Subject: bench robot arm for our rental fleet

Hello,

We rent automation to small assembly firms, mostly for screwdriving, feeding and light fitting. We need a six-axis collaborative robot arm that works beside people on an ordinary bench. We'd take 1,200 a year and can pay about €9,000 each, without the control cabinet.

It must carry 3 kg, gripper included. With the tool pointing straight down and its mounting face 150 mm above the bench, it should reach 550 mm from the centre of its base and return to a point within ±0.05 mm. A quarter turn about the base should take no more than 1 s. The tool must turn one and a half times without unwinding.

Our units move every few weeks and get knocked, wiped down and splashed, so we want IP54. Torn wires are our commonest repair. One fitter carries the arm, so 20 kg at most. Scuffed outer covers should be changed in 15 minutes with hand tools. Customers teach by pushing the arm and must be able to store points without walking to the cabinet. It must meet ISO 10218-1, and if power fails it must stay where it is, loaded.

It has to fit what we own:
- bench plates 150 mm square, with four M6 holes on a 110 mm circle and two 5 mm dowels 136 mm apart, in line with two opposite bolts; the connector and cable may stick out behind
- cabinets that give 48 V DC, 120 W on average, through a size 3A connector with a 21 × 21 mm insert
- grippers to ISO 9409-1-50-4-M6, with eight-pin M8 plugs and 24 V

The builder is a shop that machines aluminium and assembles drives by hand. It has no furnace for heat treating aluminium, and it makes neither gears nor motors.

Regards,
Fleet purchasing

**Design reasoning**

**What the bench asks of the arm**

The hard case is the arm stretched level with 3 kg at its end. The shoulder then carries the payload and every joint beyond it, so each gram at the wrist costs torque at the elbow and again at the shoulder.

Accuracy is the second driver. At 620 mm from the shoulder, 0.05 mm is an angle of 17 arcseconds. Backlash of only one arcminute would already move the tool by 620 × tan(1/60°) = 0.18 mm. That rules out ordinary planetary gears.

**Link lengths, and an elbow that folds past**

I choose 274 mm from shoulder to elbow, 230 mm to the wrist and 116 mm between the wrist axes, which gives 620 mm from the shoulder's axis to the last one. With the mounting face 150 mm above the bench, the last axis meets the one before it at 255 mm, 120 mm above the shoulder. The links then reach √(504² − 120²) + 116 = 605 mm forward. With the 128 mm sideways offset, that is 619 mm from the base's centre.

The upper arm and forearm could lie in one plane. At an elbow angle of 155°, though, their axes are only 2 × 115 × sin 12.5° = 50 mm apart 115 mm from the elbow, while the tubes' radii there add up to about 77 mm. So I put the upper arm 131 mm beside the base axis and the forearm 12 mm beside it. Folded, the tubes pass with about 26 mm between their widest bands. The wrist lies back in the upper arm's plane, so the controller must keep it clear of that arm. Since people push this arm by hand, the controller also stops and backs off when the motor currents show a hand caught there or where the tubes cross. The squeeze at both places has to be measured against the contact limits before anyone works beside the arm.

**Three sizes of joint**

Every joint has a bought strain wave gear with its own crossed roller bearing, a frameless motor and a spring-applied brake, all on one hollow axis. This gear has almost no backlash. With its rigid ring as the output, the ratio is 101. At 180°/s the motor turns at 30 × 101 = 3,030 rpm, within its 3,500.

One joint size throughout would be the cheapest to stock. But the shoulder's gear, motor and brake weigh 0.70 kg more than the small set. Three of them at the wrist would add 0.70 × 9.81 × (0.504 + 0.504 + 0.62) = 11 N m at the shoulder and overload it. Six different sizes would cost too much in tooling and stock. I settle on three:

| Joint | Gear | Needed, level and loaded (estimates) | Rated / peak | Brake × 101 |
|---|---|---|---|---|
| J1, J2 | size 20 | J2 about 60 N m | 64 / 107 N m | 101 N m |
| J3 | size 17 | about 27 N m | 31 / 70 N m | 61 N m |
| J4 to J6 | size 14 | J4 about 7 N m | 10 / 35 N m | 30 N m |

The motors allow these ratings at 70% efficiency: the largest gives 1.0 × 101 × 0.7 = 71 N m. Each brake holds the loaded arm. By the ratio alone it slips below its gear's peak, but friction in the gear raises that point, so the slip under a hard knock is to be tested.

For the quarter turn, J1 speeds up to 180°/s in 0.5 s and slows down in another 0.5 s, at π / 0.5 = 6.3 rad/s². Even if all 19.5 kg of arm and payload sat 0.63 m out, J1 would need 19.5 × 0.63² × 6.3 = 49 N m. The motor's rotor, shaft and cam, about 0.00013 kg m², add 0.00013 × 101² × 6.3 = 8 N m.

**Keeping the gear true**

The gear and the adapter plate behind it share one bore in the housing, and the plate carries the motor's front bearing. The housing's bores step down from the output end, so they can be finished in one clamping. The axis of each motor bearing seat is held to a zone of 0.015 mm.

Each joint has two magnetic code rings, one on the motor shaft and one on the output tube. A single board between them reads both, so gear wind-up shows at the output. Each ring's hub slides on its seat and is locked at an air gap of 0.5 mm.

**Housings, tubes and base**

Milling the J1 housing from solid would start from a block of about 122 × 105 × 128 mm, or 4.4 kg, most of it turned to chips. At 1,200 arms a year, with ten castings in each, dies serve the price better. The castings are A356, gravity die cast round sand cores. Cores are needed because the room round the motor is wider at the neck than at the rim. The foundry heat treats them, since the shop can't. The steel motor shafts and output tubes, hardened or chromed and ground, still need an outside maker. J5 and J6 share one housing.

The arm tubes are separate castings, bonded into sockets and backed up by radial screws. A one-piece upper arm would need a large die and precise bores at both ends. At the drives' peaks the bond carries about 107 N m / (π × 46² × 16.5 mm) = 1.0 MPa at the shoulder and 1.3 MPa at the forearm. The upper tube's waist, 81 mm across with a 4.2 mm wall, sees only about 6 MPa.

The base is a rounded square of 129 mm, scooped out at the corners so that the four bolts can be reached from above.

**Wires inside the joints**

Wires outside would get torn, so the harness runs through the hollow output tubes. Five joints turn ±360° and the elbow ±155°. The wires twist between a grommet in each joint and the next place that holds them: a clip, the base connector or the tool board. The smallest liner has a bore of 10.9 mm; the power plug measures 10.6 mm across its corners, so finished leads can be threaded through, the power lead first. A drive board in each joint needs only supply and data from its neighbour. A board in the tool flange makes 24 V for the M8 socket.

**Covers for hard use**

The caps are ABS mouldings on silicone foam gaskets, 1.5 mm thick and squeezed to 1 mm. Each has three screws, hidden under a disc on an adhesive pad or, at J6, under the key panel. Posts carry the cap straight from the housing, so a knock doesn't load the drive and reading boards. The J6 cap holds five keys, so points can be stored at the arm. A lip seal closes each housing's mouth, and silicone bands cover the radial screws.

**Building and servicing it**

Each joint is built as a module: stator, adapter plate with shaft, gear, rear bearing and brake, output, the code rings with the reading board between them, then the drive board. J1 goes onto the base, and the rest follow outward to the tool flange. The tool board is plugged in before its flange is closed; the joints' leads are plugged in and their caps closed last. For service, a blade lifts the disc and three screws free the cap. The outer code ring comes off by two set screws.

**Check against the request**

- **Payload, 3 kg:** not shown yet. Static torque is within rating by estimate, but J2 has only about 4 of 64 N m to spare, so it must be worked out from the parts' masses, then tested. A load centred 100 mm beyond the mounting face, with the wrist tilted to its worst, adds about 3 N m at J2, J3 and J4 and uses up most of the reserve at J2 and J3 and all of it at J4, so 3 kg must be centred closer than that. Whether the buyer's grippers allow this has still to be asked; if not, J2 to J4 need stronger drives or lighter links. The controller must ease acceleration at full reach. The next gear size won't fit the 105 mm barrel.
- **Reach, 550 mm:** met, 619 mm.
- **Repeatability, ±0.05 mm:** to be tested.
- **Quarter turn in 1 s:** met by calculation with nobody in reach, 57 of 64 N m, but missed beside people. Stretched out, the arm's end would pass them at π × 0.63 = 2.0 m/s, and the contact limits call for less. So the controller holds both the end and the elbow, which is the faster of the two when the arm is folded, to 0.25 m/s, or lower if the measured contact forces ask for it, and the quarter turn then takes about 0.63 × π / 2 / 0.25 = 4 s. Only a safety scanner at the bench that finds nobody in reach may lift this limit. The scanner, a safe input for it at the cabinet and what it adds to the price have still to be worked out; the model doesn't have it.
- **Tool rotation, 1.5 turns:** met, two turns end to end. There are no mechanical stops, so the controller must remember the turn to protect the wires.
- **Mass, 20 kg:** met, 16.5 kg.
- **Plate, connector and tool face:** met, with four 6.6 mm holes on 110 mm, two 5 mm dowel holes 136 mm apart, a 21 × 21 mm insert and four M6 threads on 50 mm, but for the dowel holes' fit, which isn't set yet, and the depth of the tool face's recess, which is still to be checked against the standard.
- **48 V:** the voltage is met, but the arm needs three separate feeds, two of which the stop button cuts, and the buyer must say whether the cabinets have them. **120 W average:** not shown. The motors' feed alone is planned at 48 × 2.5 = 120 W; the tool socket adds up to 24 W, and brakes and boards come on top. The motors' share must be worked out over a working cycle and cut to fit.
- **Gripper's plug and 24 V:** the eight-pole M8 socket is there; its supply, 1 A, is to be tested.
- **Torn wires:** the harness runs inside; its life in twist is to be tested.
- **IP54:** to be tested, above all at the banded seams.
- **ISO 10218-1:** to be tested, once a risk assessment has set how reliable the stop and speed limit must be, and whether hand guiding needs an enabling device, which the model lacks. Contact is sensed from motor current; torque sensors would cost more but feel lighter touches.
- **Holding without power:** the brakes' ratings cover the loaded arm at every joint; the small drop while they close is to be tested.
- **Teaching at the arm:** storing points is met by the keys on J6; the force needed to push the arm is to be tested.
- **Covers in 15 minutes:** to be timed. A lifted disc or key panel needs new tape. Bonded arm tubes can't be changed alone, so a bent one means a new link.
- **Price, €9,000:** not costed. Three joint sizes, cast housings, a shared wrist housing and current sensing serve it.

design.py (build123d, millimetres) builds the pieces and their assembly, and ends with product, the parts list, where each made piece names the folder of its shop programs. Its other words: bodies: what moves as one, the first standing still; joins: how the copies of a body hold; joints: a tree, each at 0 in the pose drawn; couples: gears, screws, belts and cables; cables: drawn only; order: each copy with the way it comes from, and how far; show: about six seconds of the product at work; stands: false if it is held, hung or bolted down; mounted: what a wall, door or bench holds; yearly: how many are made in a year; spec: the ratings, loads, sizes and flows of such a product; drives: what moves each axis; tools: tool points with their payload; tolerances: datums, sizes and fits that matter, by piece. Part 1 of 3:

FILE: design.py
"""A joint is drawn along its own Z, with the output at -Z, the cap at +Z, and the neck along +X at z = 0."""

import functools
import math
from types import SimpleNamespace as Sizes

from build123d import *


# ======================================================================== sizes
SHOULDER_HEIGHT, UPPER_ARM, FOREARM = 134.8, 274, 230
WRIST_SIDE, WRIST_STEP, TOOL_REACH = 128.3, 116, 105
UPPER_ARM_SIDE, FOREARM_SIDE = 131, WRIST_SIDE - WRIST_STEP
UPPER_ARM_LEAN, FOREARM_LEAN = 35.5, 43
FULL_RANGE, ELBOW_RANGE, SPEED = 360, 155, 180
RATIO = 101  # a 100:1 gear with its rigid ring as the output

# Fits, on diameter
SLIP, PIN_PRESS, BEARING_PRESS, JOURNAL_PRESS, TUBE_PRESS, BOND = 0.04, 0.03, 0.01, 0.015, 0.04, 0.06
LOCATE = 0.01  # the gauged fits of gear, adapter plate, front bearing and cam, which together keep the cam within 0.02 of the gear's axis
LOCATING_BORE, IN_LINE = (-LOCATE, 0.005), 0.015  # the limits of the gear's bore and the front bearing's seat, and the zone for the axes of the motor's bearing seats
JOURNAL_M5 = {25: (0.008, 0.017), 30: (0.008, 0.017), 35: (0.009, 0.02)}  # ISO 286, by nominal size; it asks for front bearings with C3 clearance
CLEARANCE = {2: 2.4, 2.5: 2.9, 3: 3.4, 6: 6.6}
PITCH = {2: 0.4, 2.5: 0.45, 3: 0.5, 6: 1, 8: 1}
SUNK_HEAD = {2: 4.48, 2.5: 5.6, 3: 6.72}  # ISO 10642
M3_COUNTERBORE, LEAD_IN, EDGE = 6, 0.5, 0.3

# Seams: blue band, black support ring and running gap
BAND_W, BAND_T, LINE_W, SUPPORT_T, SUPPORT_SLIT, RUN_GAP = 7.2, 1, 1.5, 1, 1.2, 0.3
BAND_STRETCH = 0.009  # a band lies captive between two shoulders; its bore is drawn as moulded and its outside flush, though it stands 0.4 proud when on
SLEEVE = BAND_W + LINE_W
SEAM = SLEEVE + RUN_GAP
SPIGOT, PIN_D, PIN_L, PIN_IN, PIN_HOLE, PIN_SLOT = 10, 3, 8, 5.5, 7, 3.1
RADIAL_SCREW_AT, RADIAL_SCREW_L, RADIAL_HOLE = 3.9, 8, 9

# Castings
STOCK, SHELL, MOTOR_WALL, SEAT_W, CAST_R, LEAD_WINDOW, LEAD_Y = 1.5, 5, 4, 2, 2, (14, 10), 13
TAP_REACH = 41  # from the mouth to the back of the bulkhead, so that an M3 tap gets through it beside the gear's bore

# Caps and their discs
CAP_WALL, CAP_DRAFT, CROWN, CAP_EDGE, RECESS, CAP_FLOOR, CAP_PAD, CAP_PAD_D = 2.2, 0.6, 2.5, 1.2, 8, 2.5, 0.5, 8
GASKET_GAP, GASKET_T, LIP_H, OPENING = 1, 1.5, 2.5, 42  # the gaskets of caps and covers are silicone foam, squeezed by a third
DISC_WALL, DISC_SKIRT, DISC_PLAY, DISH_DEPTH, DISH_FLOOR, DISH_FULL = 2, 1.2, 0.3, 3, 0.72, 3.2
DISC_PAD_D, DISC_PAD_T = 40, RECESS - DISH_DEPTH - DISC_WALL
GATE_ROOM = 0.55  # between a gate's flat and the wall of the recess, for a vestige of 0.5

# The stack of a joint
GEAR_SET_IN, GEAR_SCREW_L, RING_SCREW_L, THREAD_IN = 3, 30, 20, 5.5
FLEX_FLANGE, FLEX_WALL, WAVE_W, WAVE_WEB, WAVE_SCREWS = 2.5, 0.5, 7, 3, 4
WAVE_SCREW_L, WAVE_HOLE = {2: 6, 3: 8}, {2: 5, 3: 7.5}  # by thread size
WAVE_SET_IN, WAVE_HEAD_ROOM, WAVE_PILOT = 1, 3.5, 4
GEAR_PIN_L, GEAR_PIN_OUT, GEAR_PIN_HOLE, GEAR_PIN_ANGLE = 12, 2, 3.2, 180
ADAPTER_L, SEAL_W, BEARING_W, WINDING, REAR_WALL = 12, 4, 7, 4, 9.5
RETAINER_T, RETAINER_LAP, RETAINER_SCREW, RETAINER_SCREW_L, RETAINER_HOLE, RETAINER_ANGLES = 2, 1.5, 2, 6, 6.5, (0, 120, 240)
CORD, GROOVE_W, GROOVE_DEPTH, PILOT = 1, 1.5, 0.8, 1.5
FLATS_FROM, FLAT_DEPTH, FLAT_PLAY = 1, 0.8, 0.2  # the brake's hub floats on the shaft's flats
DIAPHRAGM, TUBE_SEAT_L, TUBE_COLLAR, TUBE_STEP, TUBE_FLAT, TUBE_FLAT_L = 1.2, 8, 2, 1, 0.2, 4
BRAKE_PILOT, BRAKE_DISC_D, COLLAR, SEAL_LIP = 1.5, 43, 1.5, 0.8

# On one circle round the brake: the cap's posts, the boards' screws, the brake's screws and the reading board's dowels
POST_PCD, POST_ANGLES, BOARD_ANGLES, BRAKE_ANGLES, DOWEL_ANGLES = 54, (60, 180, 300), (80, 200, 320), (100, 220, 340), (20, 140)
POST_ROOM, SPACER_AF, SPACER_STUD, SPACER_HOLE, DOWEL_D, DOWEL_L, DOWEL_IN, DOWEL_PLAY = 6.4, 5, 6, 8.5, 2, 6, 4, 0.05

# The encoders. Heights are over the brake's back. The reading board lies between the motor's ring and the output's, with a sensor on each side
POLE_W, POLE_PAIRS, TRACK_PITCH, SENSOR_T, AIR_GAP = 1.5, 32, 3.6, 0.9, 0.5  # of the iC-MU150
MASTER_R = POLE_PAIRS * POLE_W / math.pi
SENSOR_R = MASTER_R - TRACK_PITCH / 2  # midway between the master track and the nonius track inside it
CODE_BORE, CODE_D, CODE_T, CODE_CUP_D, CODE_CUP = 20, 34.5, 1.5, 37, 1
CARRIER_D, CARRIER_BORE, CARRIER_H, CARRIER_WEB, CARRIER_PILOT_D, CARRIER_PILOT, BOARD_T, BOARD_GAP = 64, 40, 12.4, 6, 44, 2, 1.6, 12
MOTOR_CODE_AT, OUTPUT_CODE_AT = CARRIER_H - SENSOR_T - AIR_GAP - CODE_T, CARRIER_H + BOARD_T + SENSOR_T + AIR_GAP
HUB_GAP, HUB_WALL, HUB_SEAT, HUB_WEB, HUB_BOSS, TUBE_BEARING_W, SET_SCREW, SET_SCREW_L, SET_SCREW_AT, OUTPUT_SET_SCREWS = 0.5, 4, 5, 1.2, 3.6, 4, 2, 4, 2.6, (130, 220)
TUBE_TOP = OUTPUT_CODE_AT + CODE_T + HUB_WEB + HUB_BOSS

# Drive board and what holds the wires
DRIVE_BOARD_D, DRIVE_BOARD_FLAT, BOARD_BORE, BOARD_HOLE, LINK_AT = 68, 28, 18, 3.2, (24, 240)
WIRE_PITCH, GROMMET_SQUEEZE, GROMMET_SLOT, GROMMET_RIM, GROMMET_UNDER = 2.3, 0.8, 1.7, 1, 2
CLIP_AT, CLIP_W, CLIP_WALL, CLIP_STUD, CLIP_STUD_L, CLIP_PRESS = 5, 4, 1, 3, 4, 0.1


def sin(a):
    return math.sin(math.radians(a))


def cos(a):
    return math.cos(math.radians(a))


def tan(a):
    return math.tan(math.radians(a))


def polar(r, a):
    return r * cos(a), r * sin(a)


def circle_of(count, start=0.0):
    """Evenly spaced angles."""
    return [start + 360 * k / count for k in range(count)]


def joint_sizes(**given):
    """One size of joint, with the heights in its stack worked out from the housing's mouth."""
    s = Sizes(**given)
    s.gear_pcd, s.seal_bore, s.hub_d = s.gear_d - 6, s.gear_d + 2, s.gear_d - 8
    s.front_bearing, s.rear_bearing, s.lip_seal = s.front_d + 12, s.rear.shaft + 12, s.front_d + 7
    s.gear_face = s.mouth + GEAR_SET_IN
    s.gear_back = s.gear_face + s.gear_l
    s.gear_heads = s.gear_face + s.ring_l + 0.5
    s.seat = s.gear_heads + s.gear_grip
    s.bulkhead = s.mouth + TAP_REACH - s.seat
    s.adapter_end = s.gear_back + ADAPTER_L
    s.stack_low = s.adapter_end + RETAINER_T + 1 + WINDING
    s.stack_high = s.stack_low + s.stack
    s.wall_low = s.stack_high + WINDING + 1
    s.wall_top = s.wall_low + REAR_WALL
    s.brake_top = s.wall_top + s.brake_h
    s.reading_board = s.brake_top + CARRIER_H
    s.drive_board = s.reading_board + BOARD_T + BOARD_GAP
    s.flange_face = s.mouth - RUN_GAP - SPIGOT
    s.ring_heads = s.gear_face + s.ring_l + THREAD_IN - RING_SCREW_L
    s.cam_face = s.gear_face + WAVE_SET_IN
    s.shaft_end = s.cam_face + SEAL_W + WAVE_HEAD_ROOM + WAVE_WEB
    s.well_d = s.ring_pcd - 10
    s.wave_pcd, s.retainer_pcd = (s.front_d + s.rear.bore) / 2, (s.front_bearing + s.stator_d - 1) / 2
    s.socket = Sizes(outer=2 * (s.band_r - BAND_T - SUPPORT_T), bore=2 * s.band_r - 10, length=SLEEVE, depth=SPIGOT, at=RADIAL_SCREW_AT, screw=3, screw_l=RADIAL_SCREW_L, count=s.ring_screws)
    return s


# Two sizes of shaft end, output tube and code ring hubs
WIDE_END = Sizes(name="large", shaft=25, bore=21, tube=20, tube_bore=17, bearing=27)
NARROW_END = Sizes(name="small", shaft=20, bore=16, tube=15, tube_bore=12, bearing=21)

# Outside on the first line; below it a hat-type strain wave gear and a frameless motor of catalogue size
# rated is within both the motor's torque x RATIO x 0.7 and the gear's permitted mean torque (64, 51 and 14 N m); peak is the gear's for starts and stops
LARGE = joint_sizes(name="large", r=52.5, band_r=49, mouth=-61, top=81.5, top_r=48, split=38, slant=27, disc_r=36,
                    gear=20, gear_d=90, gear_l=29, gear_screws=12, gear_grip=23.5, ring_d=70, ring_l=8.5, ring_pcd=62, ring_screws=12, spline_d=50.8, ring_seal=54, wave_screw=3,
                    stator_d=70, stator_bore=45, stack=18, winding_room=67, motor_r=39, rotor_bore=34, front_d=35, rear=WIDE_END, rated=64, peak=107, motor_nm=1, gear_g=810, stator_g=290, rotor_g=78,
                    tube_seal=35, brake_d=65, brake_h=12, brake_nm=1, brake_g=205, brake_screw_l=25)
MEDIUM = joint_sizes(name="medium", r=47.5, band_r=46, mouth=-61, top=87, top_r=44, split=40, slant=31, disc_r=32,
                     gear=17, gear_d=80, gear_l=26.5, gear_screws=12, gear_grip=24, ring_d=60, ring_l=7.5, ring_pcd=54, ring_screws=8, spline_d=43.2, ring_seal=46, wave_screw=3,
                     stator_d=60, stator_bore=38, stack=14, winding_room=58, motor_r=34, rotor_bore=28, front_d=30, rear=NARROW_END, rated=31, peak=70, motor_nm=0.45, gear_g=570, stator_g=180, rotor_g=48,
                     tube_seal=30, brake_d=61, brake_h=12, brake_nm=0.6, brake_g=180, brake_screw_l=25)
SMALL = joint_sizes(name="small", r=43.2, band_r=41.5, mouth=-59, top=76, top_r=42, split=35, slant=32, disc_r=32,
                    gear=14, gear_d=70, gear_l=23.5, gear_screws=8, gear_grip=24, ring_d=50, ring_l=6.5, ring_pcd=44, ring_screws=8, spline_d=35.6, ring_seal=37, wave_screw=2,
                    stator_d=50, stator_bore=32, stack=12, winding_room=47, motor_r=30, rotor_bore=24, front_d=25, rear=NARROW_END, rated=10, peak=35, motor_nm=0.2, gear_g=410, stator_g=110, rotor_g=27,
                    tube_seal=26, brake_d=61, brake_h=9, brake_nm=0.3, brake_g=135, brake_screw_l=20)
KEY_CAP_TOP = 89
JOINT_SIZES = [LARGE, LARGE, MEDIUM, SMALL, SMALL, SMALL]

# Sockets that take the arm tubes. The spigots are bonded in with epoxy, which bears about 1 MPa at the drives' peaks; the screws under the narrow bands hold them while it cures, and back it up
ROOT_SOCKET = Sizes(outer=98, bore=92, length=6.5, depth=18, at=2.9, screw=2.5, screw_l=8, count=12, band_r=50.3)
TIP_SOCKET = Sizes(outer=88, bore=82, length=6.5, depth=18, at=2.9, screw=2.5, screw_l=8, count=12, band_r=45.5)
FORE_SOCKET = Sizes(outer=79, bore=73, length=5.5, depth=14, at=2.35, screw=2, screw_l=8, count=12, band_r=41.3)

# Necks: where they end, their radius and slope there, and how far up and down the barrel they flow
WRIST_REACH = WRIST_STEP + SMALL.mouth - SEAM
J1_NECK = Sizes(size=LARGE, reach=UPPER_ARM_SIDE + LARGE.mouth - SEAM, r=49, cone=0.06, up=59, down=59, socket=LARGE.socket)
J2_NECK = Sizes(size=LARGE, reach=61, r=50.6, cone=0.2, up=60, down=59.5, socket=ROOT_SOCKET)
J3_NECK = Sizes(size=MEDIUM, reach=59, r=45.8, cone=0.16, up=61, down=59, socket=TIP_SOCKET)
J4_NECK = Sizes(size=SMALL, reach=WRIST_REACH, r=41.5, cone=0.08, up=55, down=55, socket=FORE_SOCKET)
WRIST_NECK = Sizes(**{**vars(J4_NECK), "socket": SMALL.socket})
ELBOW = Sizes(name="elbow", r=48.5, band_r=46, mouth=FOREARM_SIDE - UPPER_ARM_SIDE - MEDIUM.mouth + SEAM, top=53, top_r=45.5, disc_r=32, cover_r=43.5, recess_r=43.6)
ELBOW_NECK = Sizes(size=ELBOW, reach=52, r=41.5, cone=0.12, up=47, down=46, socket=FORE_SOCKET)
ELBOW_SEAT = ELBOW.top - RECESS - CAP_FLOOR - CAP_PAD
NECKS = [J1_NECK, J2_NECK, J3_NECK, J4_NECK, WRIST_NECK, WRIST_NECK]

# Arm tubes: rows of radius and distance from the joint before
UPPER_TUBE = Sizes(ends=(ROOT_SOCKET, TIP_SOCKET), rows=[(50, J2_NECK.reach + ROOT_SOCKET.length), (45.8, 90), (42.2, 115), (40.7, 140), (42, 175), (45.3, UPPER_ARM - J3_NECK.reach - TIP_SOCKET.length)])
FORE_TUBE = Sizes(ends=(FORE_SOCKET, FORE_SOCKET), rows=[(41.1, ELBOW_NECK.reach + FORE_SOCKET.length), (37.6, 85), (36, 115), (37.4, 146), (41.1, FOREARM - J4_NECK.reach - FORE_SOCKET.length)])
TUBE_WALL, TUBE_END_WALL, TUBE_END_GAP = 4, 5.5, 0.5

# Base
BASE_HALF, BASE_FULL, BASE_FOOT, BASE_LEDGE, BASE_DRAFT = 64.3, 4.2, 8, 1, 2
BASE_TOP = SHOULDER_HEIGHT + LARGE.mouth - SEAM
SCOOP_AT, SCOOP_R, SCOOP_DRAFT, BOLT_PCD = 33.3, 6, 1.2, 110
BASE_FLOOR, BASE_RING, BASE_OPENING, BASE_DOWEL_R, BASE_DOWEL_D, BASE_DOWEL_DEPTH = 5, 8, 68, 68, 5, 5
COVER_D, COVER_T, COVER_RECESS, COVER_PCD, COVER_HOLE, COVER_REBATE, COVER_BOSS_D, COVER_BOSS_H = 92, 1.5, 3.5, 83, 6.2, 77, 9, 12
PORT_X, PORT_Z, PORT_R, PORT_BLEND, PORT_BORE, PORT_SCREWS = -65, 22, 23, 5, 22, 30  # face for a size 3A bulkhead housing
HOOD_W, HOOD_L, HOOD_FLANGE, HOOD_PIVOT, HOOD_GASKET, HOOD_GASKET_GAP = 24, 26, 3, 18, 1, 0.8
LID_W, LID_L, LID_X, LID_Z = 26, 15, -85, 70.5

# Tool flange, ISO 9409-1-50-4-M6
TOOL_BOSS_D, TOOL_BOSS_H, TOOL_PCD, TOOL_RECESS_D, TOOL_RECESS, TOOL_DOWEL_D, TOOL_DOWEL_DEPTH, TOOL_HOLE = 63, 7, 50, 31.5, 6, 6, 7, 10
TOOL_SOCKET_Z, TOOL_FLAT_R, TOOL_FLAT_H = -87.4, 39.7, 12
TOOL_FLOOR, TOOL_POST, TOOL_BOARD_D = -92, 10, 64

# Key panel
PANEL_R, PANEL_TOP, PANEL_GROOVE_R, PAD_TOP, PAD_FOOT = 35, 0.6, 31.3, 1.2, 23.8
KEY_BOARD_D, PAD_R, KEYS_R, CENTRE_KEY_R, KEY_GAP, KEY_AT, KEY_RISE, SWITCH_H = 65, 22.9, 16.7, 9, 1, 13, 4, 2.5
PANEL_SKIRT, PAD_SQUEEZE, BUTTON_HEAD, PAD_EYE_D, PAD_EYE_T = 1.7, 0.3, 5.7, 8.6, 1.5
LIGHT_R, LIGHT_L, LIGHT_W, BEZEL_L, BEZEL_SIDE, BEZEL_W, BEZEL_DEPTH = 30, 8.5, 3.2, 19, 9.5, 7, 0.5

# Plug connectors on the boards: width, height, legs as (side, hole), and place as (angle, side, socket's back)
POWER = Sizes(w=10.6, h=5.8, legs=[(-2.5, 1.8), (2.5, 1.8)])
DATA = Sizes(w=5.4, h=4.6, legs=[])
PHASE = Sizes(w=11.6, h=5.4, legs=[(3.5, 1.6), (0, 1.6), (-3.5, 1.6)])
SIGNAL = Sizes(w=7, h=4.6, legs=[])
SOCKET_L, PLUG_L, PLUG_NOSE, LEG_ROW, LEG_L = 8, 6, 5, 2.2, 2.6
POWER_BUS = Sizes(plug=POWER, side=(0, 0, 11), centre=(300, 0, -29))
DATA_BUS = Sizes(plug=DATA, side=(0, -8.5, 11), centre=(332, 0, -29))
MOTOR_PORT, BRAKE_PORT, KEY_PORT, TOOL_IO_PORT, KEY_BOARD_PORT = (0, 13.4, 11), (270, 4.5, 17), (60, 0, -29), (0, 0, -6), (60, 0, -19)


# ======================================================================== shared shapes
def broken(points):
    """A line of points (r, z); a third number chamfers that corner."""
    out = []
    for k, (r, z, *cut) in enumerate(points):
        for other in (points[k - 1], points[(k + 1) % len(points)]) if cut else ():
            far = math.dist((r, z), other[:2])
            out.append((r + (other[0] - r) * cut[0] / far, z + (other[1] - z) * cut[0] / far))
        out += [] if cut else [(r, z)]
    return out


def outline(points):
    """The half section through points (r, z), to be turned about Z."""
    return Face(Wire.make_polygon([(r, 0, z) for r, z in broken(points)]))


def rounded_at(face, *corners):
    """The half section with its corners (r, z, radius) rounded."""
    for r, z, radius in corners:
        face = face.fillet_2d(radius, [face.vertices().sort_by_distance((r, 0, z))[0]])
    return face


def ring(bore, outside, low, high, edge=0.0):
    """The half section of a plain ring."""
    cut = (edge,) if edge else ()
    return outline([(bore / 2, low, *cut), (outside / 2, low, *cut), (outside / 2, high, *cut), (bore / 2, high, *cut)])


def bolt_circle(pcd, angles, z, up=True):
    """Places on a circle, with Z pointing out of the face."""
    return [Pos(*polar(pcd / 2, a), z) * Rot(0 if up else 180, 0, 0) for a in angles]


def radial(r, z, angles):
    """Places round a cylinder, with Z pointing outward."""
    return [Rot(0, 0, a) * Pos(r, 0, z) * Rot(0, 90, 0) for a in angles]


def drilled(places, d, depth):
    """Blind holes under the places, in the piece that is being built."""
    with Locations(*places):
        Cylinder(d / 2, depth, align=(Align.CENTER, Align.CENTER, Align.MAX), mode=Mode.SUBTRACT)


def rounded_square(half, full, z=0.0, seam=45):
    """A closed curve between a circle (full = 2) and a square."""
    angles = circle_of(48, seam)
    radii = [half / (abs(cos(a)) ** full + abs(sin(a)) ** full) ** (1 / full) for a in angles]
    return closed_curve([Vector(*polar(r, a), z) for r, a in zip(radii, angles)])


def closed_curve(points):
    return Wire(Edge.make_spline(points, periodic=True, parameters=list(range(len(points) + 1))))


def barrel_radius(s, z):
    """Radius of a joint's barrel at height z over its neck."""
    end, end_r = (s.top - CROWN, s.top_r) if z > 0 else (s.mouth, s.band_r)
    return s.r - tan(CAP_DRAFT) * z - (s.r - end_r - tan(CAP_DRAFT) * end) * (z / end) ** 2


def barrel_line(s, low, high, wall=0.0):
    """The barrel's outline between two heights, or the line one wall inside it."""
    return Edge.make_spline([Vector(barrel_radius(s, z) - wall, 0, z) for z in (low + (high - low) * k / 8 for k in range(9))])


def closed_by(edge, points):
    """A half section: a curve, and straight lines from its end through points (r, z) back to its start."""
    corners = [edge @ 1, *[Vector(r, 0, z) for r, z in points], edge @ 0]
    return Face(Wire([edge, *[Edge.make_line(a, b) for a, b in zip(corners, corners[1:])]]))


def barrel(s, low, high, wall=0.0):
    """The barrel as a solid, its seam turned away from the neck."""
    return Solid.revolve(closed_by(barrel_line(s, low, high, wall), [(0, high), (0, low)]).rotate(Axis.Z, 180), 360, Axis.Z)


def flare(n):
    """The neck: it flows out of the barrel, becomes a circle, and runs on as stock for its sleeve."""
    wrap, sink, dive, tracks = 80, 0.3, 0.06, []
    for a in circle_of(32, 180):
        mouth = Vector(n.reach + 0.5, n.r * sin(a), n.r * cos(a))
        z = (n.up + n.down) / 2 * cos(a) + (n.up - n.down) / 2 * cos(a) ** 2
        normal = Vector(*polar(1, wrap * sin(a)))
        foot = normal * (barrel_radius(n.size, z) - sink) + Vector(0, 0, z)
        chord = foot - mouth
        cone = n.cone * (1 + 4 * cos(a) ** 2) / 5
        leave = Vector(-1, cone * sin(a), cone * cos(a)).normalized()
        arrive = ((chord - normal * chord.dot(normal)).normalized() - normal * dive).normalized()
        tracks.append([mouth, mouth + leave * 0.45 * abs(chord.X), foot - arrive * 0.4 * chord.length, foot])
    between = lambda p, t: p[0] * (1 - t) ** 3 + p[1] * 3 * t * (1 - t) ** 2 + p[2] * 3 * t * t * (1 - t) + p[3] * t**3
    loops = [closed_curve([between(p, k / 6) for p in tracks]) for k in range(7)]
    tip = closed_curve([Vector(n.reach + n.socket.length + STOCK, p[0].Y, p[0].Z) for p in tracks])
    root = closed_curve([Vector(0, 0.6 * p[3].Y, p[3].Z) for p in tracks])
    skins = [face for part in ([tip, loops[0]], loops, [loops[-1], root]) for face in Shell.make_loft(part).faces()]
    return Solid(Shell([Face(tip), *skins, Face(root)])).fix()


def neck_place(n):
    """The shoulder of a neck, with Z pointing out of it."""
    return Plane((n.reach, 0, 0), x_dir=(0, 0, 1), z_dir=(1, 0, 0)).location


def split_plane(s, lift=0.0):
    """The slanted face between housing and cap."""
    return Plane((0, 0, s.split), x_dir=(cos(s.slant), 0, sin(s.slant)), z_dir=(-sin(s.slant), 0, cos(s.slant))).offset(lift)


def rim_oval(s, inset, lean=0.0):
    """Centre and half axes of the oval that lies so far inside the barrel on the slanted face."""
    rise = s.r * tan(s.slant)
    near = (barrel_radius(s, s.split + rise) - inset) / cos(s.slant)
    far = (barrel_radius(s, s.split - rise) - inset) / cos(s.slant) - lean * tan(s.slant)
    return (near - far) / 2, (near + far) / 2, barrel_radius(s, s.split) - inset


def lip_oval(s):
    """The lip that centres the cap and its gasket."""
    return rim_oval(s, CAP_WALL + 0.3, LIP_H)


def oval(centre, along, across):
    return Face(Wire(Edge.make_ellipse(along, across))).translate((centre, 0, 0))


def pin_angle(k):
    return 180 / k.count


def slot_floor(k):
    return k.at - PIN_SLOT / 2 - 0.2


def socket_outside(k):
    """The turned line of a sleeve, from its end down to its shoulder."""
    return [(k.outer / 2, k.length), (k.outer / 2, 0)]


def cut_socket(place, k):
    """Turns the stock at place into a sleeve with a seat, countersunk holes and a slot for the clocking pin."""
    top, far, floor = SLEEVE + 2 * STOCK, k.outer / 2 + 8, k.length - k.depth
    waste = outline([(0, floor), (k.bore / 2, floor), (k.bore / 2, k.length, LEAD_IN), *socket_outside(k), (far, 0), (far, top), (0, top)])
    add(place * Solid.revolve(waste, 360, Axis.Z), mode=Mode.SUBTRACT)
    head, hole = SUNK_HEAD[k.screw] / 2, CLEARANCE[k.screw] / 2
    sink = Solid.revolve(outline([(0, 1), (head + 1, 1), (hole, hole - head), (hole, -5), (0, -5)]), 360, Axis.Z)
    add([place * at * sink for at in radial(k.outer / 2 + 0.02, k.at, circle_of(k.count))], mode=Mode.SUBTRACT)
    with Locations(place * Rot(0, 0, pin_angle(k)) * Pos(k.bore / 2 - 1, 0, slot_floor(k))):
        Box(6, PIN_SLOT, k.length, align=(Align.MIN, Align.CENTER, Align.MIN), mode=Mode.SUBTRACT)


def cut_spigot_holes(place, k):
    """The threads and the pin's hole of a spigot that sits in the socket at place."""
    drilled([place * at for at in radial(k.bore / 2, k.at, circle_of(k.count))], k.screw, RADIAL_HOLE)
    drilled([place * at for at in radial(k.bore / 2, k.at, [pin_angle(k)])], PIN_D, PIN_HOLE)


# ======================================================================== castings
def housing_bores(s):
    """The machined line inside a housing, from its mouth to the brake's seat: seal, gear, stator, windings, rear bearing."""
    seal, gear, stator, room, bearing = (d / 2 for d in (s.seal_bore, s.gear_d + LOCATE, s.stator_d + BOND, s.winding_room, s.rear_bearing + SLIP / 2))
    step = s.mouth + SEAL_W + EDGE
    return [(seal, s.mouth), (seal, step), (gear, step), (gear, s.seat), (stator, s.seat), (stator, s.stack_high), (room, s.stack_high), (room, s.wall_low), (bearing, s.wall_low), (bearing, s.wall_top)]


def housing_blank(n):
    """The outside of a housing as cast, with stock on mouth, rim and sleeve."""
    s = n.size
    with BuildPart() as part:
        add(barrel(s, s.mouth - STOCK, s.top))
        add(flare(n))
        split(bisect_by=split_plane(s, LIP_H + STOCK), keep=Keep.BOTTOM)
    return part.part


def housing_room(n, shell=SHELL):
    """What the sand core leaves free: the shell's inside round the motor barrel, the rough bores, the neck and the window that the motor's plug passes."""
    s, floor, ledge = n.size, n.size.seat + n.size.bulkhead, n.size.gear_d / 2 + MOTOR_WALL
    gear, stator, bearing = s.gear_d / 2 - STOCK, s.winding_room / 2 - STOCK, s.rear_bearing / 2 - STOCK
    with BuildPart() as walls:
        section = outline([(0, s.mouth - 5), (ledge, s.mouth - 5), (ledge, floor, CAST_R), (s.motor_r, floor), (s.motor_r, s.wall_top + STOCK), (0, s.wall_top + STOCK)])
        revolve(rounded_at(section, (s.motor_r, floor, CAST_R)).rotate(Axis.Z, 180), Axis.Z)
    with BuildPart() as part:
        add(barrel(s, floor + 0.5, s.top, shell))
        fillet(part.edges().filter_by(GeomType.CIRCLE).sort_by(Axis.Z)[0], CAST_R)
        with Locations(Rot(0, 90, 0)):
            Cylinder(n.socket.bore / 2 - SEAT_W, n.reach + SLEEVE + 2 * STOCK, align=(Align.CENTER, Align.CENTER, Align.MIN))
        add(walls.part, mode=Mode.SUBTRACT)
        revolve(outline([(0, s.mouth - 2 * STOCK), (gear, s.mouth - 2 * STOCK), (gear, s.seat - STOCK, 1), (stator, s.seat - STOCK, 1), (stator, s.wall_low - STOCK, 1), (bearing, s.wall_low - STOCK, 1), (bearing, s.wall_top + 2 * STOCK), (0, s.wall_top + 2 * STOCK)]), Axis.Z)
        with BuildSketch(Plane((10, LEAD_Y, s.stack_high - STOCK), x_dir=(0, 1, 0), z_dir=(1, 0, 0))):
            SlotOverall(*LEAD_WINDOW)
        extrude(amount=s.motor_r - 9)
    return part.part


def make_housing(n):
    """The T-shaped housing of a joint, with the neck n."""
    s, bores = n.size, housing_bores(n.size)
    with BuildPart() as part:
        add(housing_blank(n))
        add(housing_room(n), mode=Mode.SUBTRACT)
        lead_ins = [(*p, LEAD_IN) if k in (0, 2, 4) else p for k, p in enumerate(bores[:-1])] + [(*bores[-1], EDGE)]
        below, above = s.mouth - 2 * STOCK, s.wall_top + 2 * STOCK
        revolve(outline([(0, below), (s.r, below), (s.r, s.mouth), *lead_ins, (s.motor_r + 1, s.wall_top), (s.motor_r + 1, above), (0, above)]), Axis.Z, mode=Mode.SUBTRACT)
        extrude(split_plane(s) * (oval(*rim_oval(s, -6)) - oval(*lip_oval(s))), 2 * LIP_H, dir=split_plane(s).z_dir, mode=Mode.SUBTRACT)
        extrude(split_plane(s, LIP_H) * (oval(*rim_oval(s, -6)) - oval(*rim_oval(s, SHELL + 1, 2 * LIP_H))), LIP_H, dir=split_plane(s).z_dir, mode=Mode.SUBTRACT)
        cut_socket(neck_place(n), n.socket)
        drilled(bolt_circle(s.gear_pcd, circle_of(s.gear_screws, 180 / s.gear_screws), s.seat, up=False), 3, s.bulkhead + 2.5)
        drilled(bolt_circle(s.gear_pcd, [GEAR_PIN_ANGLE], s.seat, up=False), GEAR_PIN_HOLE, s.bulkhead + 2.5)
        drilled(bolt_circle(POST_PCD, BRAKE_ANGLES + POST_ANGLES, s.wall_top), 3, REAR_WALL + 1)
    return part.part


def elbow_socket_place():
    """The shoulder of the elbow's sleeve, which takes the output of J3."""
    return Pos(0, 0, ELBOW.mouth) * Rot(180, 0, 0)


def elbow_blank():
    s = ELBOW
    with BuildPart() as part:
        start = s.mouth - SLEEVE - STOCK
        line = barrel_line(s, s.mouth - 0.5, s.top - CROWN + STOCK)
        revolve(closed_by(line, [(0, s.top - CROWN + STOCK), (0, start), ((line @ 0).X, start)]).rotate(Axis.Z, 180), Axis.Z)
        add(flare(ELBOW_NECK))
    return part.part


def elbow_room():
    s, n, seat = ELBOW, ELBOW_NECK, MEDIUM.socket.bore / 2 - SEAT_W
    low, high, room, hole = s.mouth - SLEEVE - 2 * STOCK, s.top + STOCK, s.r - SHELL, OPENING / 2
    with BuildPart() as part:
        revolve(outline([(0, low), (seat, low), (seat, s.mouth + 6), (room - 1, s.mouth + 14), (room, 0), (room - 1.5, ELBOW_SEAT - 6, CAST_R), (hole, ELBOW_SEAT - 6), (hole, ELBOW_SEAT + STOCK),
                         (s.cover_r - 2 * STOCK, ELBOW_SEAT + STOCK, 1), (s.cover_r - 2 * STOCK, high), (0, high)]).rotate(Axis.Z, 180), Axis.Z)
        with Locations(Rot(0, 90, 0)):
            Cylinder(n.socket.bore / 2 - SEAT_W, n.reach + SLEEVE + 2 * STOCK, align=(Align.CENTER, Align.CENTER, Align.MIN))
    return part.part


def make_elbow():
    """The hollow corner between the output of J3 and the forearm."""
    s, rim = ELBOW, ELBOW.top - CROWN
    with BuildPart() as part:
        add(elbow_blank())
        add(elbow_room(), mode=Mode.SUBTRACT)
        revolve(outline([(0, ELBOW_SEAT), (s.recess_r, ELBOW_SEAT), (s.recess_r, rim, EDGE), (s.r, rim), (s.r, s.top + STOCK), (0, s.top + STOCK)]), Axis.Z, mode=Mode.SUBTRACT)
        cut_socket(elbow_socket_place(), MEDIUM.socket)
        cut_socket(neck_place(ELBOW_NECK), FORE_SOCKET)
        drilled(bolt_circle(POST_PCD, POST_ANGLES, ELBOW_SEAT), 3, 8)
    return part.part


def tube_socket_places(t):
    """Where the shoulders of the two necks lie that a tube sits in."""
    return Pos(0, 0, t.rows[0][1] - t.ends[0].length), Pos(0, 0, t.rows[-1][1] + t.ends[1].length) * Rot(180, 0, 0)


def spigot_length(k):
    return k.depth - TUBE_END_GAP


def tube_room(t, past=0.0):
    """The half section of a tube's inside, so far past both its ends."""
    (_, low), (_, high) = t.rows[0], t.rows[-1]
    first, last = (k.bore / 2 - TUBE_END_WALL for k in t.ends)
    line = Edge.make_spline([Vector(r, 0, z) for r, z in [(first, low + 4), *[(r - TUBE_WALL - 0.2, z) for r, z in t.rows[1:-1]], (last, high - 4)]])
    low, high = low - spigot_length(t.ends[0]) - past, high + spigot_length(t.ends[1]) + past
    return closed_by(line, [(last, high), (0, high), (0, low), (first, low)])


def tube_spigot(t, end):
    """The turned line of a tube's spigot, from the shoulder to the inside of its end."""
    k, way, z = t.ends[end], (-1, 1)[end], t.rows[-end][1]
    r, tip = (k.bore - BOND) / 2, z + way * spigot_length(k)
    return [(r, z), (r, tip, LEAD_IN), (0, tip)]


def make_arm_tube(t):
    """The waisted upper arm or forearm."""
    with BuildPart() as part:
        waist = Edge.make_spline([Vector(r, 0, z) for r, z in t.rows])
        revolve(closed_by(waist, broken([*tube_spigot(t, 1), *tube_spigot(t, 0)[::-1]])), Axis.Z)
        revolve(tube_room(t, 1), Axis.Z, mode=Mode.SUBTRACT)
        for place, k in zip(tube_socket_places(t), t.ends):
            cut_spigot_holes(place, k)
    return part.part


def base_flare(wall=0.0, top_r=LARGE.band_r):
    """The trumpet from the square foot to the round top, or the room one wall inside it."""
    low, high, foot = BASE_FOOT - 1 - 2 * bool(wall), BASE_TOP + 0.5, BASE_HALF - BASE_LEDGE - wall
    return Solid.make_loft([rounded_square(top_r + (foot - top_r) * (1 - t) ** 2, 2 + (BASE_FULL - 2) * (1 - t) ** 2, low + (high - low) * t) for t in (0, 0.3, 0.65, 1)])


def scoops(wall=0.0):
    """The four corner scoops over the bolts; they lean inward for draft."""
    side, lean = 50, math.sqrt(2) * SCOOP_DRAFT
    with BuildPart() as part:
        with BuildSketch(*[Plane(Rot(0, 0, a) * Pos(math.sqrt(2) * (SCOOP_AT + side / 2), 0, BASE_FOOT) * Rot(0, -lean, 45)).offset(-10) for a in circle_of(4, 45)]):
            RectangleRounded(side + 2 * wall, side + 2 * wall, SCOOP_R + wall)
        extrude(amount=BASE_TOP + 2 * SLEEVE)
        split(bisect_by=Plane.XY.offset(BASE_FOOT - wall))
    return part.part


def port_section(x, r, foot, low):
    """An arch across X round the connector: radius r above, foot to each side at the height low."""
    lean = math.degrees(math.atan2(foot - r, PORT_Z - low))
    a, top, b = (Vector(0, r * cos(t), PORT_Z + r * sin(t)) for t in (lean, 90, 180 - lean))
    corners = [b, Vector(0, -foot, low), Vector(0, foot, low), a]
    arch = Wire([Edge.make_three_point_arc(a, top, b), *[Edge.make_line(p, q) for p, q in zip(corners, corners[1:])]])
    return Pos(x, 0, 0) * Rot(0, BASE_DRAFT, 0) * arch


def base_blank():
    """The outside of the base as cast: trumpet, foot, and the connector's boss blended into them."""
    boss = Solid.make_loft([port_section(PORT_X - 3, PORT_R, PORT_R + 4, -8), port_section(PORT_X + 11, PORT_R + 2, PORT_R + 6, -8), port_section(PORT_X + 22, PORT_R + 9, PORT_R + 9.5, -8)])
    with BuildPart() as trumpet:
        add(base_flare())
        add(boss)
        crease = [edge @ 0.5 for edge in trumpet.edges(Select.NEW) if edge.center().Z > BASE_FOOT]
        split(bisect_by=Plane.XY.offset(BASE_FOOT - 0.5))
        fillet([trumpet.edges().sort_by_distance(at)[0] for at in crease], PORT_BLEND)
        extrude(trumpet.faces().sort_by(Axis.Z)[0], BASE_FOOT + STOCK)
        with Locations((0, 0, BASE_TOP - 1)):
            Cone(LARGE.socket.outer / 2 + 1.6, LARGE.socket.outer / 2 + 1.2, 1 + SLEEVE + STOCK, align=(Align.CENTER, Align.CENTER, Align.MIN))
        add(scoops(), mode=Mode.SUBTRACT)
    with BuildPart() as part:
        add(Solid.make_loft([rounded_square(BASE_HALF + (BASE_FOOT / 2 - z) * tan(BASE_DRAFT), BASE_FULL, z, 180) for z in (-2 * STOCK, BASE_FOOT)]))
        add(trumpet.part)
        split(bisect_by=Plane.XY.offset(-STOCK))
    return part.part


def base_room():
    seat, top = LARGE.socket.bore / 2 - SEAT_W, BASE_TOP + SLEEVE + 2 * STOCK
    with BuildPart() as part:
        add(base_flare(SHELL + 1, seat - 0.5))
        add(Solid.make_loft([port_section(PORT_X + 7, PORT_R - SHELL, PORT_R - 2, BASE_FLOOR - 3), port_section(PORT_X + 30, PORT_R, PORT_R + 1, BASE_FLOOR - 3)]))
        add(scoops(SHELL), mode=Mode.SUBTRACT)
        revolve(outline([(0, -5), (90, -5), (90, BASE_FLOOR + 0.2), (COVER_D / 2 + 4, BASE_FLOOR + 0.2), (COVER_D / 2, BASE_RING), (0, BASE_RING)]), Axis.Z, mode=Mode.SUBTRACT)
        with PolarLocations(COVER_PCD / 2, 4):
            Cone(COVER_BOSS_D / 2 + 2, COVER_BOSS_D / 2, COVER_BOSS_H, align=(Align.CENTER, Align.CENTER, Align.MIN), mode=Mode.SUBTRACT)
        revolve(outline([(0, -2 * STOCK), (BASE_OPENING / 2, -2 * STOCK), (BASE_OPENING / 2, BASE_TOP - 25), (seat, BASE_TOP - 15), (seat, top), (0, top)]), Axis.Z)
    return part.part


def port_place():
    """The connector's face, with Z pointing outward and X up."""
    return Plane((PORT_X, 0, PORT_Z), x_dir=(0, 0, 1), z_dir=(-1, 0, 0)).location


def make_base():
    with BuildPart() as part:
        add(base_blank())
        add(base_room(), mode=Mode.SUBTRACT)
        split(bisect_by=Plane.XY)
        split(bisect_by=Plane(port_place()), keep=Keep.BOTTOM)
        cut_socket(Pos(0, 0, BASE_TOP), LARGE.socket)
        drilled(bolt_circle(0, [0], 0, up=False), COVER_D + 0.6, COVER_RECESS)
        drilled(bolt_circle(0, [0], COVER_RECESS, up=False), COVER_REBATE, GASKET_GAP)
        drilled(bolt_circle(COVER_PCD, circle_of(4), COVER_RECESS, up=False), 3, COVER_HOLE)
        drilled(bolt_circle(BOLT_PCD, circle_of(4, 45), 0, up=False), CLEARANCE[6], BASE_FOOT + 1)
        drilled(bolt_circle(2 * BASE_DOWEL_R, circle_of(2, 45), 0, up=False), BASE_DOWEL_D, BASE_DOWEL_DEPTH)
        drilled([port_place()], PORT_BORE, 10)
        drilled([port_place() * at for at in bolt_circle(PORT_SCREWS, (0, 180), 0)], 3, 10)
    return part.part


def make_base_cover():
    with BuildPart() as part:
        with BuildSketch():
            Circle(COVER_D / 2)
            with PolarLocations(COVER_PCD / 2, 4):
                Circle(CLEARANCE[3] / 2, mode=Mode.SUBTRACT)
        extrude(amount=COVER_T)
    return part.part


# ======================================================================== mouldings
def crown(top, disc_r, rim_r, opening=0):
    """The half section's corners over a cap's end, from the outside over the recess to the inside, and their roundings."""
    floor, under, knee = top - RECESS, top - RECESS - CAP_FLOOR, disc_r + 3
    points = [(knee, top), (disc_r + 0.15, top), (disc_r, floor), (opening / 2, floor), (opening / 2, under), (disc_r + CAP_WALL - 0.2, under), (disc_r + CAP_WALL, top - CAP_WALL - 0.4)]
    return points, [(rim_r, top - CROWN, CAP_EDGE), (knee, top, 6), (disc_r + 0.15, top, 0.4), (*points[-1], 1), (rim_r - CAP_WALL, top - CROWN - CAP_WALL + 0.5, 1)]


def cap_fixing(top):
    """Pads and holes for the three screws in the floor of a cap's recess."""
    with Locations(*bolt_circle(POST_PCD, POST_ANGLES, top - RECESS - 1)):
        Cylinder(CAP_PAD_D / 2, CAP_FLOOR + CAP_PAD - 1, align=(Align.CENTER, Align.CENTER, Align.MAX))
    drilled(bolt_circle(POST_PCD, POST_ANGLES, top - RECESS), CLEARANCE[3], 4)


def make_cap(s, top=None, disc_r=None, opening=0):
    """The slant-cut cap of a joint; the floor of its recess closes it."""
    top, disc_r = top or s.top, disc_r or s.disc_r
    outer, inner = barrel_line(s, 0, top - CROWN), barrel_line(s, 0, top - CROWN - CAP_WALL + 0.5, CAP_WALL)
    points, roundings = crown(top, disc_r, (outer @ 1).X, opening)
    corners = [outer @ 1, *[Vector(r, 0, z) for r, z in points], inner @ 1]
    section = Face(Wire([outer, *[Edge.make_line(a, b) for a, b in zip(corners, corners[1:])], inner, Edge.make_line(inner @ 0, outer @ 0)]))
    with BuildPart() as part:
        revolve(rounded_at(section, *roundings), Axis.Z)
        split(bisect_by=split_plane(s, GASKET_GAP))
        cap_fixing(top)
    return part.part


def make_key_cap():
    """The taller cap of J6, with a wider recess for the key panel and an opening for its lead."""
    return make_cap(SMALL, KEY_CAP_TOP, PANEL_R, opening=OPENING)


def gate_flat(r, foot):
    """The flat for the gate, on the -X side of a skirt that stands in a recess of radius r."""
    with Locations(Pos(GATE_ROOM - r, 0, foot) * Rot(0, CAP_DRAFT, 0)):
        Box(1, r, 3 * RECESS, align=(Align.MAX, Align.CENTER, Align.CENTER), mode=Mode.SUBTRACT)


ELBOW_SKIRT = ELBOW_SEAT + GASKET_GAP


def make_elbow_cover():
    s, rim = ELBOW, ELBOW.cover_r - 0.15
    points, roundings = crown(s.top, s.disc_r, rim)
    section = outline([(s.cover_r, ELBOW_SKIRT), (rim, s.top - CROWN), *points, (rim - CAP_WALL, s.top - CROWN - CAP_WALL + 0.5), (s.cover_r - CAP_WALL + 0.1, ELBOW_SKIRT)])
    with BuildPart() as part:
        revolve(rounded_at(section, *roundings), Axis.Z)
        cap_fixing(s.top)
        gate_flat(s.recess_r, ELBOW_SKIRT)
    return part.part


def skirt(r, foot, wall=DISC_SKIRT):
    """The half section of the wall that a disc or panel stands on, from its top edge round to its underside."""
    outer, inner = r - DISC_PLAY, r - DISC_PLAY - wall
    return [(outer - 0.12, 0, EDGE), (outer, foot), (inner, foot), (inner - 0.1, -DISC_WALL)]

def make_disc(r):
    """The dished disc over a cap's screws; z = 0 is its top. An adhesive pad holds it, and a blade in the seam lifts it out."""
    with BuildPart() as part:
        revolve(outline([(0, 0), *skirt(r, -RECESS), (0, -DISC_WALL)]), Axis.Z)
        add(Solid.make_loft([rounded_square(r - DISC_SKIRT - 1, 2, 0.3 - DISC_WALL), rounded_square(DISH_FLOOR * r + 0.4, DISH_FULL, -DISH_DEPTH - DISC_WALL)], ruled=True))
        add(Solid.make_loft([rounded_square(r - 1, 2, 0.2), rounded_square(DISH_FLOOR * r, DISH_FULL, -DISH_DEPTH)], ruled=True), mode=Mode.SUBTRACT)
        gate_flat(r, -RECESS)
    return part.part


def light_places(z):
    return [Rot(0, 0, a) * Pos(LIGHT_R, 0, z) * Rot(0, 0, 90) for a in circle_of(4, 45)]


def bezel():
    """The six-sided sinking round a light window; its points run out in the panel's groove."""
    half = [(BEZEL_L / 2, 0), (BEZEL_SIDE / 2, BEZEL_W / 2), (-BEZEL_SIDE / 2, BEZEL_W / 2)]
    face = Face(Wire.make_polygon([*half, *[(-x, -y) for x, y in half]]))
    return face.fillet_2d(1.5, face.vertices())


PANEL_FOOT = GASKET_GAP - RECESS


def make_key_panel():
    """The ring round the keypad, with four light windows in sunk bezels. It is bonded down by an adhesive gasket, and lifted at its seam to reach the key board; two ribs astride a screw's head clock it."""
    (edge_r, _, _), *foot, (inner_r, _) = skirt(PANEL_R, PANEL_FOOT, PANEL_SKIRT)
    bore, under = PAD_R - PAD_SQUEEZE, PANEL_TOP - DISC_WALL
    with BuildPart() as part:
        revolve(outline([(bore, PANEL_TOP, EDGE), (edge_r, PANEL_TOP, 0.6), *foot, (inner_r, under), (bore, under)]), Axis.Z)
        gate_flat(PANEL_R, PANEL_FOOT)
        with BuildSketch(Plane(Rot(0, 0, POST_ANGLES[1])).offset(under)):
            with Locations(*[(POST_PCD / 2 + 1, side * (BUTTON_HEAD + 1.4) / 2) for side in (1, -1)]):
                Rectangle(7, 1.3)
        extrude(amount=BOARD_T + 0.2 - RECESS - under, taper=1)
        with BuildSketch(Plane.XY.offset(PANEL_TOP)):
            Circle(PANEL_GROOVE_R + 0.6)
            Circle(PANEL_GROOVE_R - 0.6, mode=Mode.SUBTRACT)
            add([place * bezel() for place in light_places(0)])
        extrude(amount=-BEZEL_DEPTH, mode=Mode.SUBTRACT)
        with BuildSketch(Plane.XY.offset(PANEL_TOP)):
            with Locations(*light_places(0)):
                SlotOverall(LIGHT_L + 0.1, LIGHT_W + 0.1)
        extrude(amount=-DISC_WALL, mode=Mode.SUBTRACT)
    return part.part


def make_light_guide():
    """z = 0 is the face that is bonded under the panel."""
    with BuildPart() as part:
        with BuildSketch():
            SlotOverall(LIGHT_L, LIGHT_W)
        extrude(amount=DISC_WALL)
        with BuildSketch():
            SlotOverall(LIGHT_L + 1.6, LIGHT_W + 1.6)
        extrude(amount=-1.5)
    return part.part


KEY_PLACES = [(0, 0), *[polar(KEY_AT, a) for a in circle_of(4)]]


def make_keypad():
    """A silicone mat with a centre key and four keys round it; each presses a switch on the key board. Its rim seals in the panel; an eye over a screw's head clocks it."""
    board, clamp, under, wall = BOARD_T - RECESS, PANEL_TOP - DISC_WALL, PAD_TOP - 1.5, PAD_R - 2
    with BuildPart() as part:
        revolve(outline([(0, PAD_TOP), (PAD_R, PAD_TOP, 0.6), (PAD_R, clamp), (PAD_FOOT, clamp), (PAD_FOOT, board), (wall, board), (wall, under), (0, under)]), Axis.Z)
        with BuildSketch(Plane(Rot(0, 0, POST_ANGLES[2]) * Pos(POST_PCD / 2, 0, board))):
            Circle(PAD_EYE_D / 2)
            Rectangle(POST_PCD / 2 - PAD_R + 1, PAD_EYE_D, align=(Align.MAX, Align.CENTER))
            Circle(BUTTON_HEAD / 2, mode=Mode.SUBTRACT)
        extrude(amount=PAD_EYE_T)
        with BuildSketch(Plane.XY.offset(PAD_TOP)):
            Circle(KEYS_R)
            Circle(CENTRE_KEY_R + KEY_GAP, mode=Mode.SUBTRACT)
            with PolarLocations(KEY_AT, 4, 45):
                Rectangle(KEYS_R, KEY_GAP, mode=Mode.SUBTRACT)
        extrude(amount=KEY_RISE - PAD_TOP - 0.8)
        revolve(outline([(0, PAD_TOP), (CENTRE_KEY_R, PAD_TOP), (CENTRE_KEY_R, KEY_RISE, 0.6), (0, KEY_RISE)]), Axis.Z)
        with Locations(*[(x, y, under) for x, y in KEY_PLACES]):
            Cylinder(1.5, under - board - SWITCH_H - 0.5, align=(Align.CENTER, Align.CENTER, Align.MAX))
    return part.part


def gasket_ovals(s):
    return rim_oval(s, 0.3), rim_oval(s, CAP_WALL + 0.2, LIP_H)


def make_gasket(s):
    """Lies round the lip on a housing's slanted face."""
    outer, inner = gasket_ovals(s)
    with BuildPart() as part:
        extrude(oval(*outer) - oval(*inner), GASKET_T, dir=(0, 0, 1))
    return part.part


# Bore and outside of the round gaskets
BASE_GASKET = (BASE_OPENING + 0.4, COVER_REBATE - 0.2)
ELBOW_GASKET = (2 * ELBOW.cover_r - 8, 2 * ELBOW.cover_r)
PANEL_GASKET = (KEY_BOARD_D + 0.2, 2 * PANEL_R - 0.1)  # cut from double-sided foam tape


def make_round_gasket(sizes, thickness=GASKET_T):
    with BuildPart() as part:
        revolve(ring(*sizes, 0, thickness), Axis.Z)
    return part.part


def make_cable_grommet():
    """Slid over the plugged wires and squeezed into the drive board's bore; it keeps their twist from the plugs"""
    r, top = (BOARD_BORE + GROMMET_SQUEEZE) / 2, BOARD_T + GROMMET_RIM
    with BuildPart() as part:
        revolve(outline([(0, -GROMMET_UNDER), (r, -GROMMET_UNDER, 0.8), (r, BOARD_T), (r + GROMMET_RIM, BOARD_T), (r + GROMMET_RIM, top), (r - 2, top), (r - 4, BOARD_T), (0, BOARD_T)]), Axis.Z)
        with BuildSketch(Plane.XY.offset(top)):
            SlotCenterPoint((0, r), (0, -1.5 * WIRE_PITCH - 0.3), GROMMET_SLOT)
        extrude(amount=-top - GROMMET_UNDER, mode=Mode.SUBTRACT)
    return part.part


def make_support_ring(s):
    """A slit ring that keeps the radial screws in and carries the band; its black flange shows. z = 0 is the neck's shoulder."""
    bore, seat = s.socket.outer / 2, s.band_r - BAND_T
    with BuildPart() as part:
        revolve(outline([(bore + 0.1, 0, EDGE), (s.band_r - 0.1, 0), (s.band_r - 0.1, LINE_W), (seat + 0.04, LINE_W), (seat - 0.04, SLEEVE), (bore, SLEEVE)]), Axis.Z)
        with Locations(Pos(bore, 0, SLEEVE / 2)):
            Box(8, SUPPORT_SLIT, SLEEVE + 2, mode=Mode.SUBTRACT)
    return part.part


def make_joint_band(s):
    """Stretched over the support ring."""
    with BuildPart() as part:
        revolve(ring(2 * (s.band_r - BAND_T) * (1 - BAND_STRETCH), 2 * s.band_r, LINE_W, SLEEVE), Axis.Z)
    return part.part


def make_tube_band(k):
    """Stretched over the screws of an arm tube."""
    with BuildPart() as part:
        revolve(ring(k.outer * (1 - BAND_STRETCH), 2 * k.band_r, 0, k.length), Axis.Z)
    return part.part


# ======================================================================== turned pieces
def turned(lines):
    """Adds the body between an outside and an inside line, both drawn from low z to high."""
    outside, inside = lines
    revolve(outline([*outside, *inside[::-1]]), Axis.Z)


def output_flange_lines(s):
    spigot, hub, pilot, seat, collar = (s.socket.bore - SLIP) / 2, s.hub_d / 2, (s.ring_d + SLIP) / 2, (s.rear.tube - TUBE_STEP) / 2, s.gear_face - TUBE_SEAT_L
    return ([(spigot, s.flange_face, LEAD_IN), (spigot, s.mouth - 0.5, EDGE), (hub, s.mouth - 0.5), (hub, s.gear_face + PILOT, LEAD_IN)],
            [(s.well_d / 2, s.flange_face, LEAD_IN), (s.well_d / 2, collar), (seat, collar, EDGE), (seat, s.gear_face, 0.2), (pilot, s.gear_face), (pilot, s.gear_face + PILOT, EDGE)])


def tube_collar_d(s):
    return s.rear.tube - TUBE_STEP + 2 * TUBE_COLLAR


def ring_screw_angles(s):
    return circle_of(s.ring_screws, 180 / s.ring_screws)


def gear_screw_angles(s):
    return circle_of(s.gear_screws, 180 / s.gear_screws)


def make_output_flange(s):
    """Screwed to the gear's rigid ring; its spigot sits in the neighbour's neck. The output tube's collar hangs on a diaphragm, which is stiff in twist and lets the tube lean to its bearing."""
    holes = bolt_circle(s.ring_pcd, ring_screw_angles(s), s.flange_face, up=False)
    with BuildPart() as part:
        turned(output_flange_lines(s))
        revolve(ring(tube_collar_d(s), s.well_d, s.gear_face - TUBE_SEAT_L, s.gear_face - DIAPHRAGM), Axis.Z, mode=Mode.SUBTRACT)
        drilled(holes, CLEARANCE[3], s.gear_face - s.flange_face)
        drilled(holes, M3_COUNTERBORE, s.ring_heads - s.flange_face)
        cut_spigot_holes(Pos(0, 0, s.mouth - SEAM), s.socket)
    return part.part


def output_tube_lines(s):
    e, low, step, high = s.rear, s.gear_face - TUBE_SEAT_L, s.brake_top + MOTOR_CODE_AT - 1.1, s.brake_top + TUBE_TOP
    seat, r, end = (e.tube - TUBE_STEP + TUBE_PRESS) / 2, (e.tube - BEARING_PRESS) / 2, (e.tube - TUBE_STEP - SLIP / 2) / 2
    return [(seat, low, EDGE), (seat, s.gear_face), (r, s.gear_face), (r, step - 1), (end, step), (end, high, EDGE)], [(e.tube_bore / 2, low), (e.tube_bore / 2, high)]


def tube_flat(e):
    """From the output tube's axis to the flat under each set screw."""
    return (e.tube - TUBE_STEP) / 2 - TUBE_FLAT


def make_output_tube(s):
    """Pressed into the output flange up to its shoulder; it guards the cables, carries the tube seal's lip on a ground and hard chromed track and, by two flats, brings the output's angle back to its code ring."""
    with BuildPart() as part:
        turned(output_tube_lines(s))
        with Locations(*radial(tube_flat(s.rear), s.brake_top + TUBE_TOP, OUTPUT_SET_SCREWS)):
            Box(2 * TUBE_FLAT_L, s.rear.tube, 1, align=(Align.CENTER, Align.CENTER, Align.MIN), mode=Mode.SUBTRACT)
    return part.part


def adapter_groove(s):
    """Root radius and lower edge of the adapter's O-ring groove."""
    return s.stator_d / 2 - GROOVE_DEPTH, s.seat + 1.4


def gear_groove(s):
    """Inside and outside of the groove for the gear's O-ring; the ring clings to its inner wall."""
    inside = s.gear_d - 15 + 0.2
    return inside, inside + 2 * GROOVE_W


def adapter_lines(s):
    rim, spigot, end, step = s.gear_d / 2, s.stator_d / 2, s.adapter_end, s.adapter_end - BEARING_W
    lip, seal, bearing = s.front_d / 2 + 1, s.lip_seal / 2, (s.front_bearing + LOCATE) / 2
    return ([(rim, s.gear_back, EDGE), (rim, s.seat, LEAD_IN), (spigot, s.seat), (spigot, end, LEAD_IN)],
            [(lip, s.gear_back), (lip, s.gear_back + SEAL_LIP), (seal, s.gear_back + SEAL_LIP), (seal, step, EDGE), (bearing, step), (bearing, end, EDGE)])


def make_adapter_plate(s):
    """Between gear and housing; it holds the lip seal and the front bearing. Its rim is centred in the same bore as the gear, and one pin clocks all three."""
    root, low = adapter_groove(s)
    with BuildPart() as part:
        turned(adapter_lines(s))
        revolve(ring(2 * root, s.stator_d + 1, low, low + GROOVE_W), Axis.Z, mode=Mode.SUBTRACT)
        revolve(ring(*gear_groove(s), s.gear_back, s.gear_back + GROOVE_DEPTH), Axis.Z, mode=Mode.SUBTRACT)
        drilled(bolt_circle(s.gear_pcd, gear_screw_angles(s), s.seat), CLEARANCE[3], s.seat - s.gear_back)
        drilled(bolt_circle(s.gear_pcd, [GEAR_PIN_ANGLE], s.seat), PIN_D, s.seat - s.gear_back)
        drilled(bolt_circle(s.retainer_pcd, RETAINER_ANGLES, s.adapter_end), RETAINER_SCREW, RETAINER_HOLE)
    return part.part


def retainer_sizes(s):
    return s.front_bearing - 2 * RETAINER_LAP, s.stator_d - 0.6


def make_retainer(s):
    """Clamps the front bearing's outer ring, so that the gear's thrust can't move the shaft toward the encoder's sensors."""
    bore, outside = retainer_sizes(s)
    with BuildPart() as part:
        with BuildSketch():
            Circle(outside / 2)
            Circle(bore / 2, mode=Mode.SUBTRACT)
        extrude(amount=RETAINER_T)
        with Locations(*bolt_circle(s.retainer_pcd, RETAINER_ANGLES, RETAINER_T)):
            CounterSinkHole(CLEARANCE[RETAINER_SCREW] / 2, SUNK_HEAD[RETAINER_SCREW] / 2, counter_sink_angle=90)
    return part.part


def brake_seat(e):
    """Diameter of the shaft under the brake's hub, and the hub's size across its two flats."""
    return e.shaft - 0.5, e.shaft - 0.5 - 2 * FLAT_DEPTH


def motor_shaft_lines(s):
    e, collar_at, end = s.rear, s.adapter_end, s.brake_top + HUB_SEAT - 0.7
    front, rotor, rear, brake, hub = (s.front_d + JOURNAL_PRESS) / 2, (s.rotor_bore - BOND) / 2, (e.shaft + BEARING_PRESS) / 2, brake_seat(e)[0] / 2, (e.shaft - 1.5 - SLIP / 2) / 2
    collar, shoulder = s.front_d / 2 + COLLAR, e.shaft / 2 + COLLAR
    return ([(front, s.shaft_end, LEAD_IN), (front, collar_at), (collar, collar_at, 0.2), (collar, s.stack_low, 0.2), (rotor, s.stack_low), (rotor, s.stack_high, 0.2), (shoulder, s.stack_high), (shoulder, s.wall_low, 0.2),
             (rear, s.wall_low), (rear, s.wall_low + BEARING_W), (brake, s.wall_top), (brake, s.brake_top), (hub, s.brake_top), (hub, end, EDGE)],
            [(e.bore / 2, s.shaft_end, 0.2), (e.bore / 2, end, 0.2)])


def shaft_flat(e):
    """From the shaft's axis to each of its flats."""
    return (brake_seat(e)[1] - FLAT_PLAY) / 2
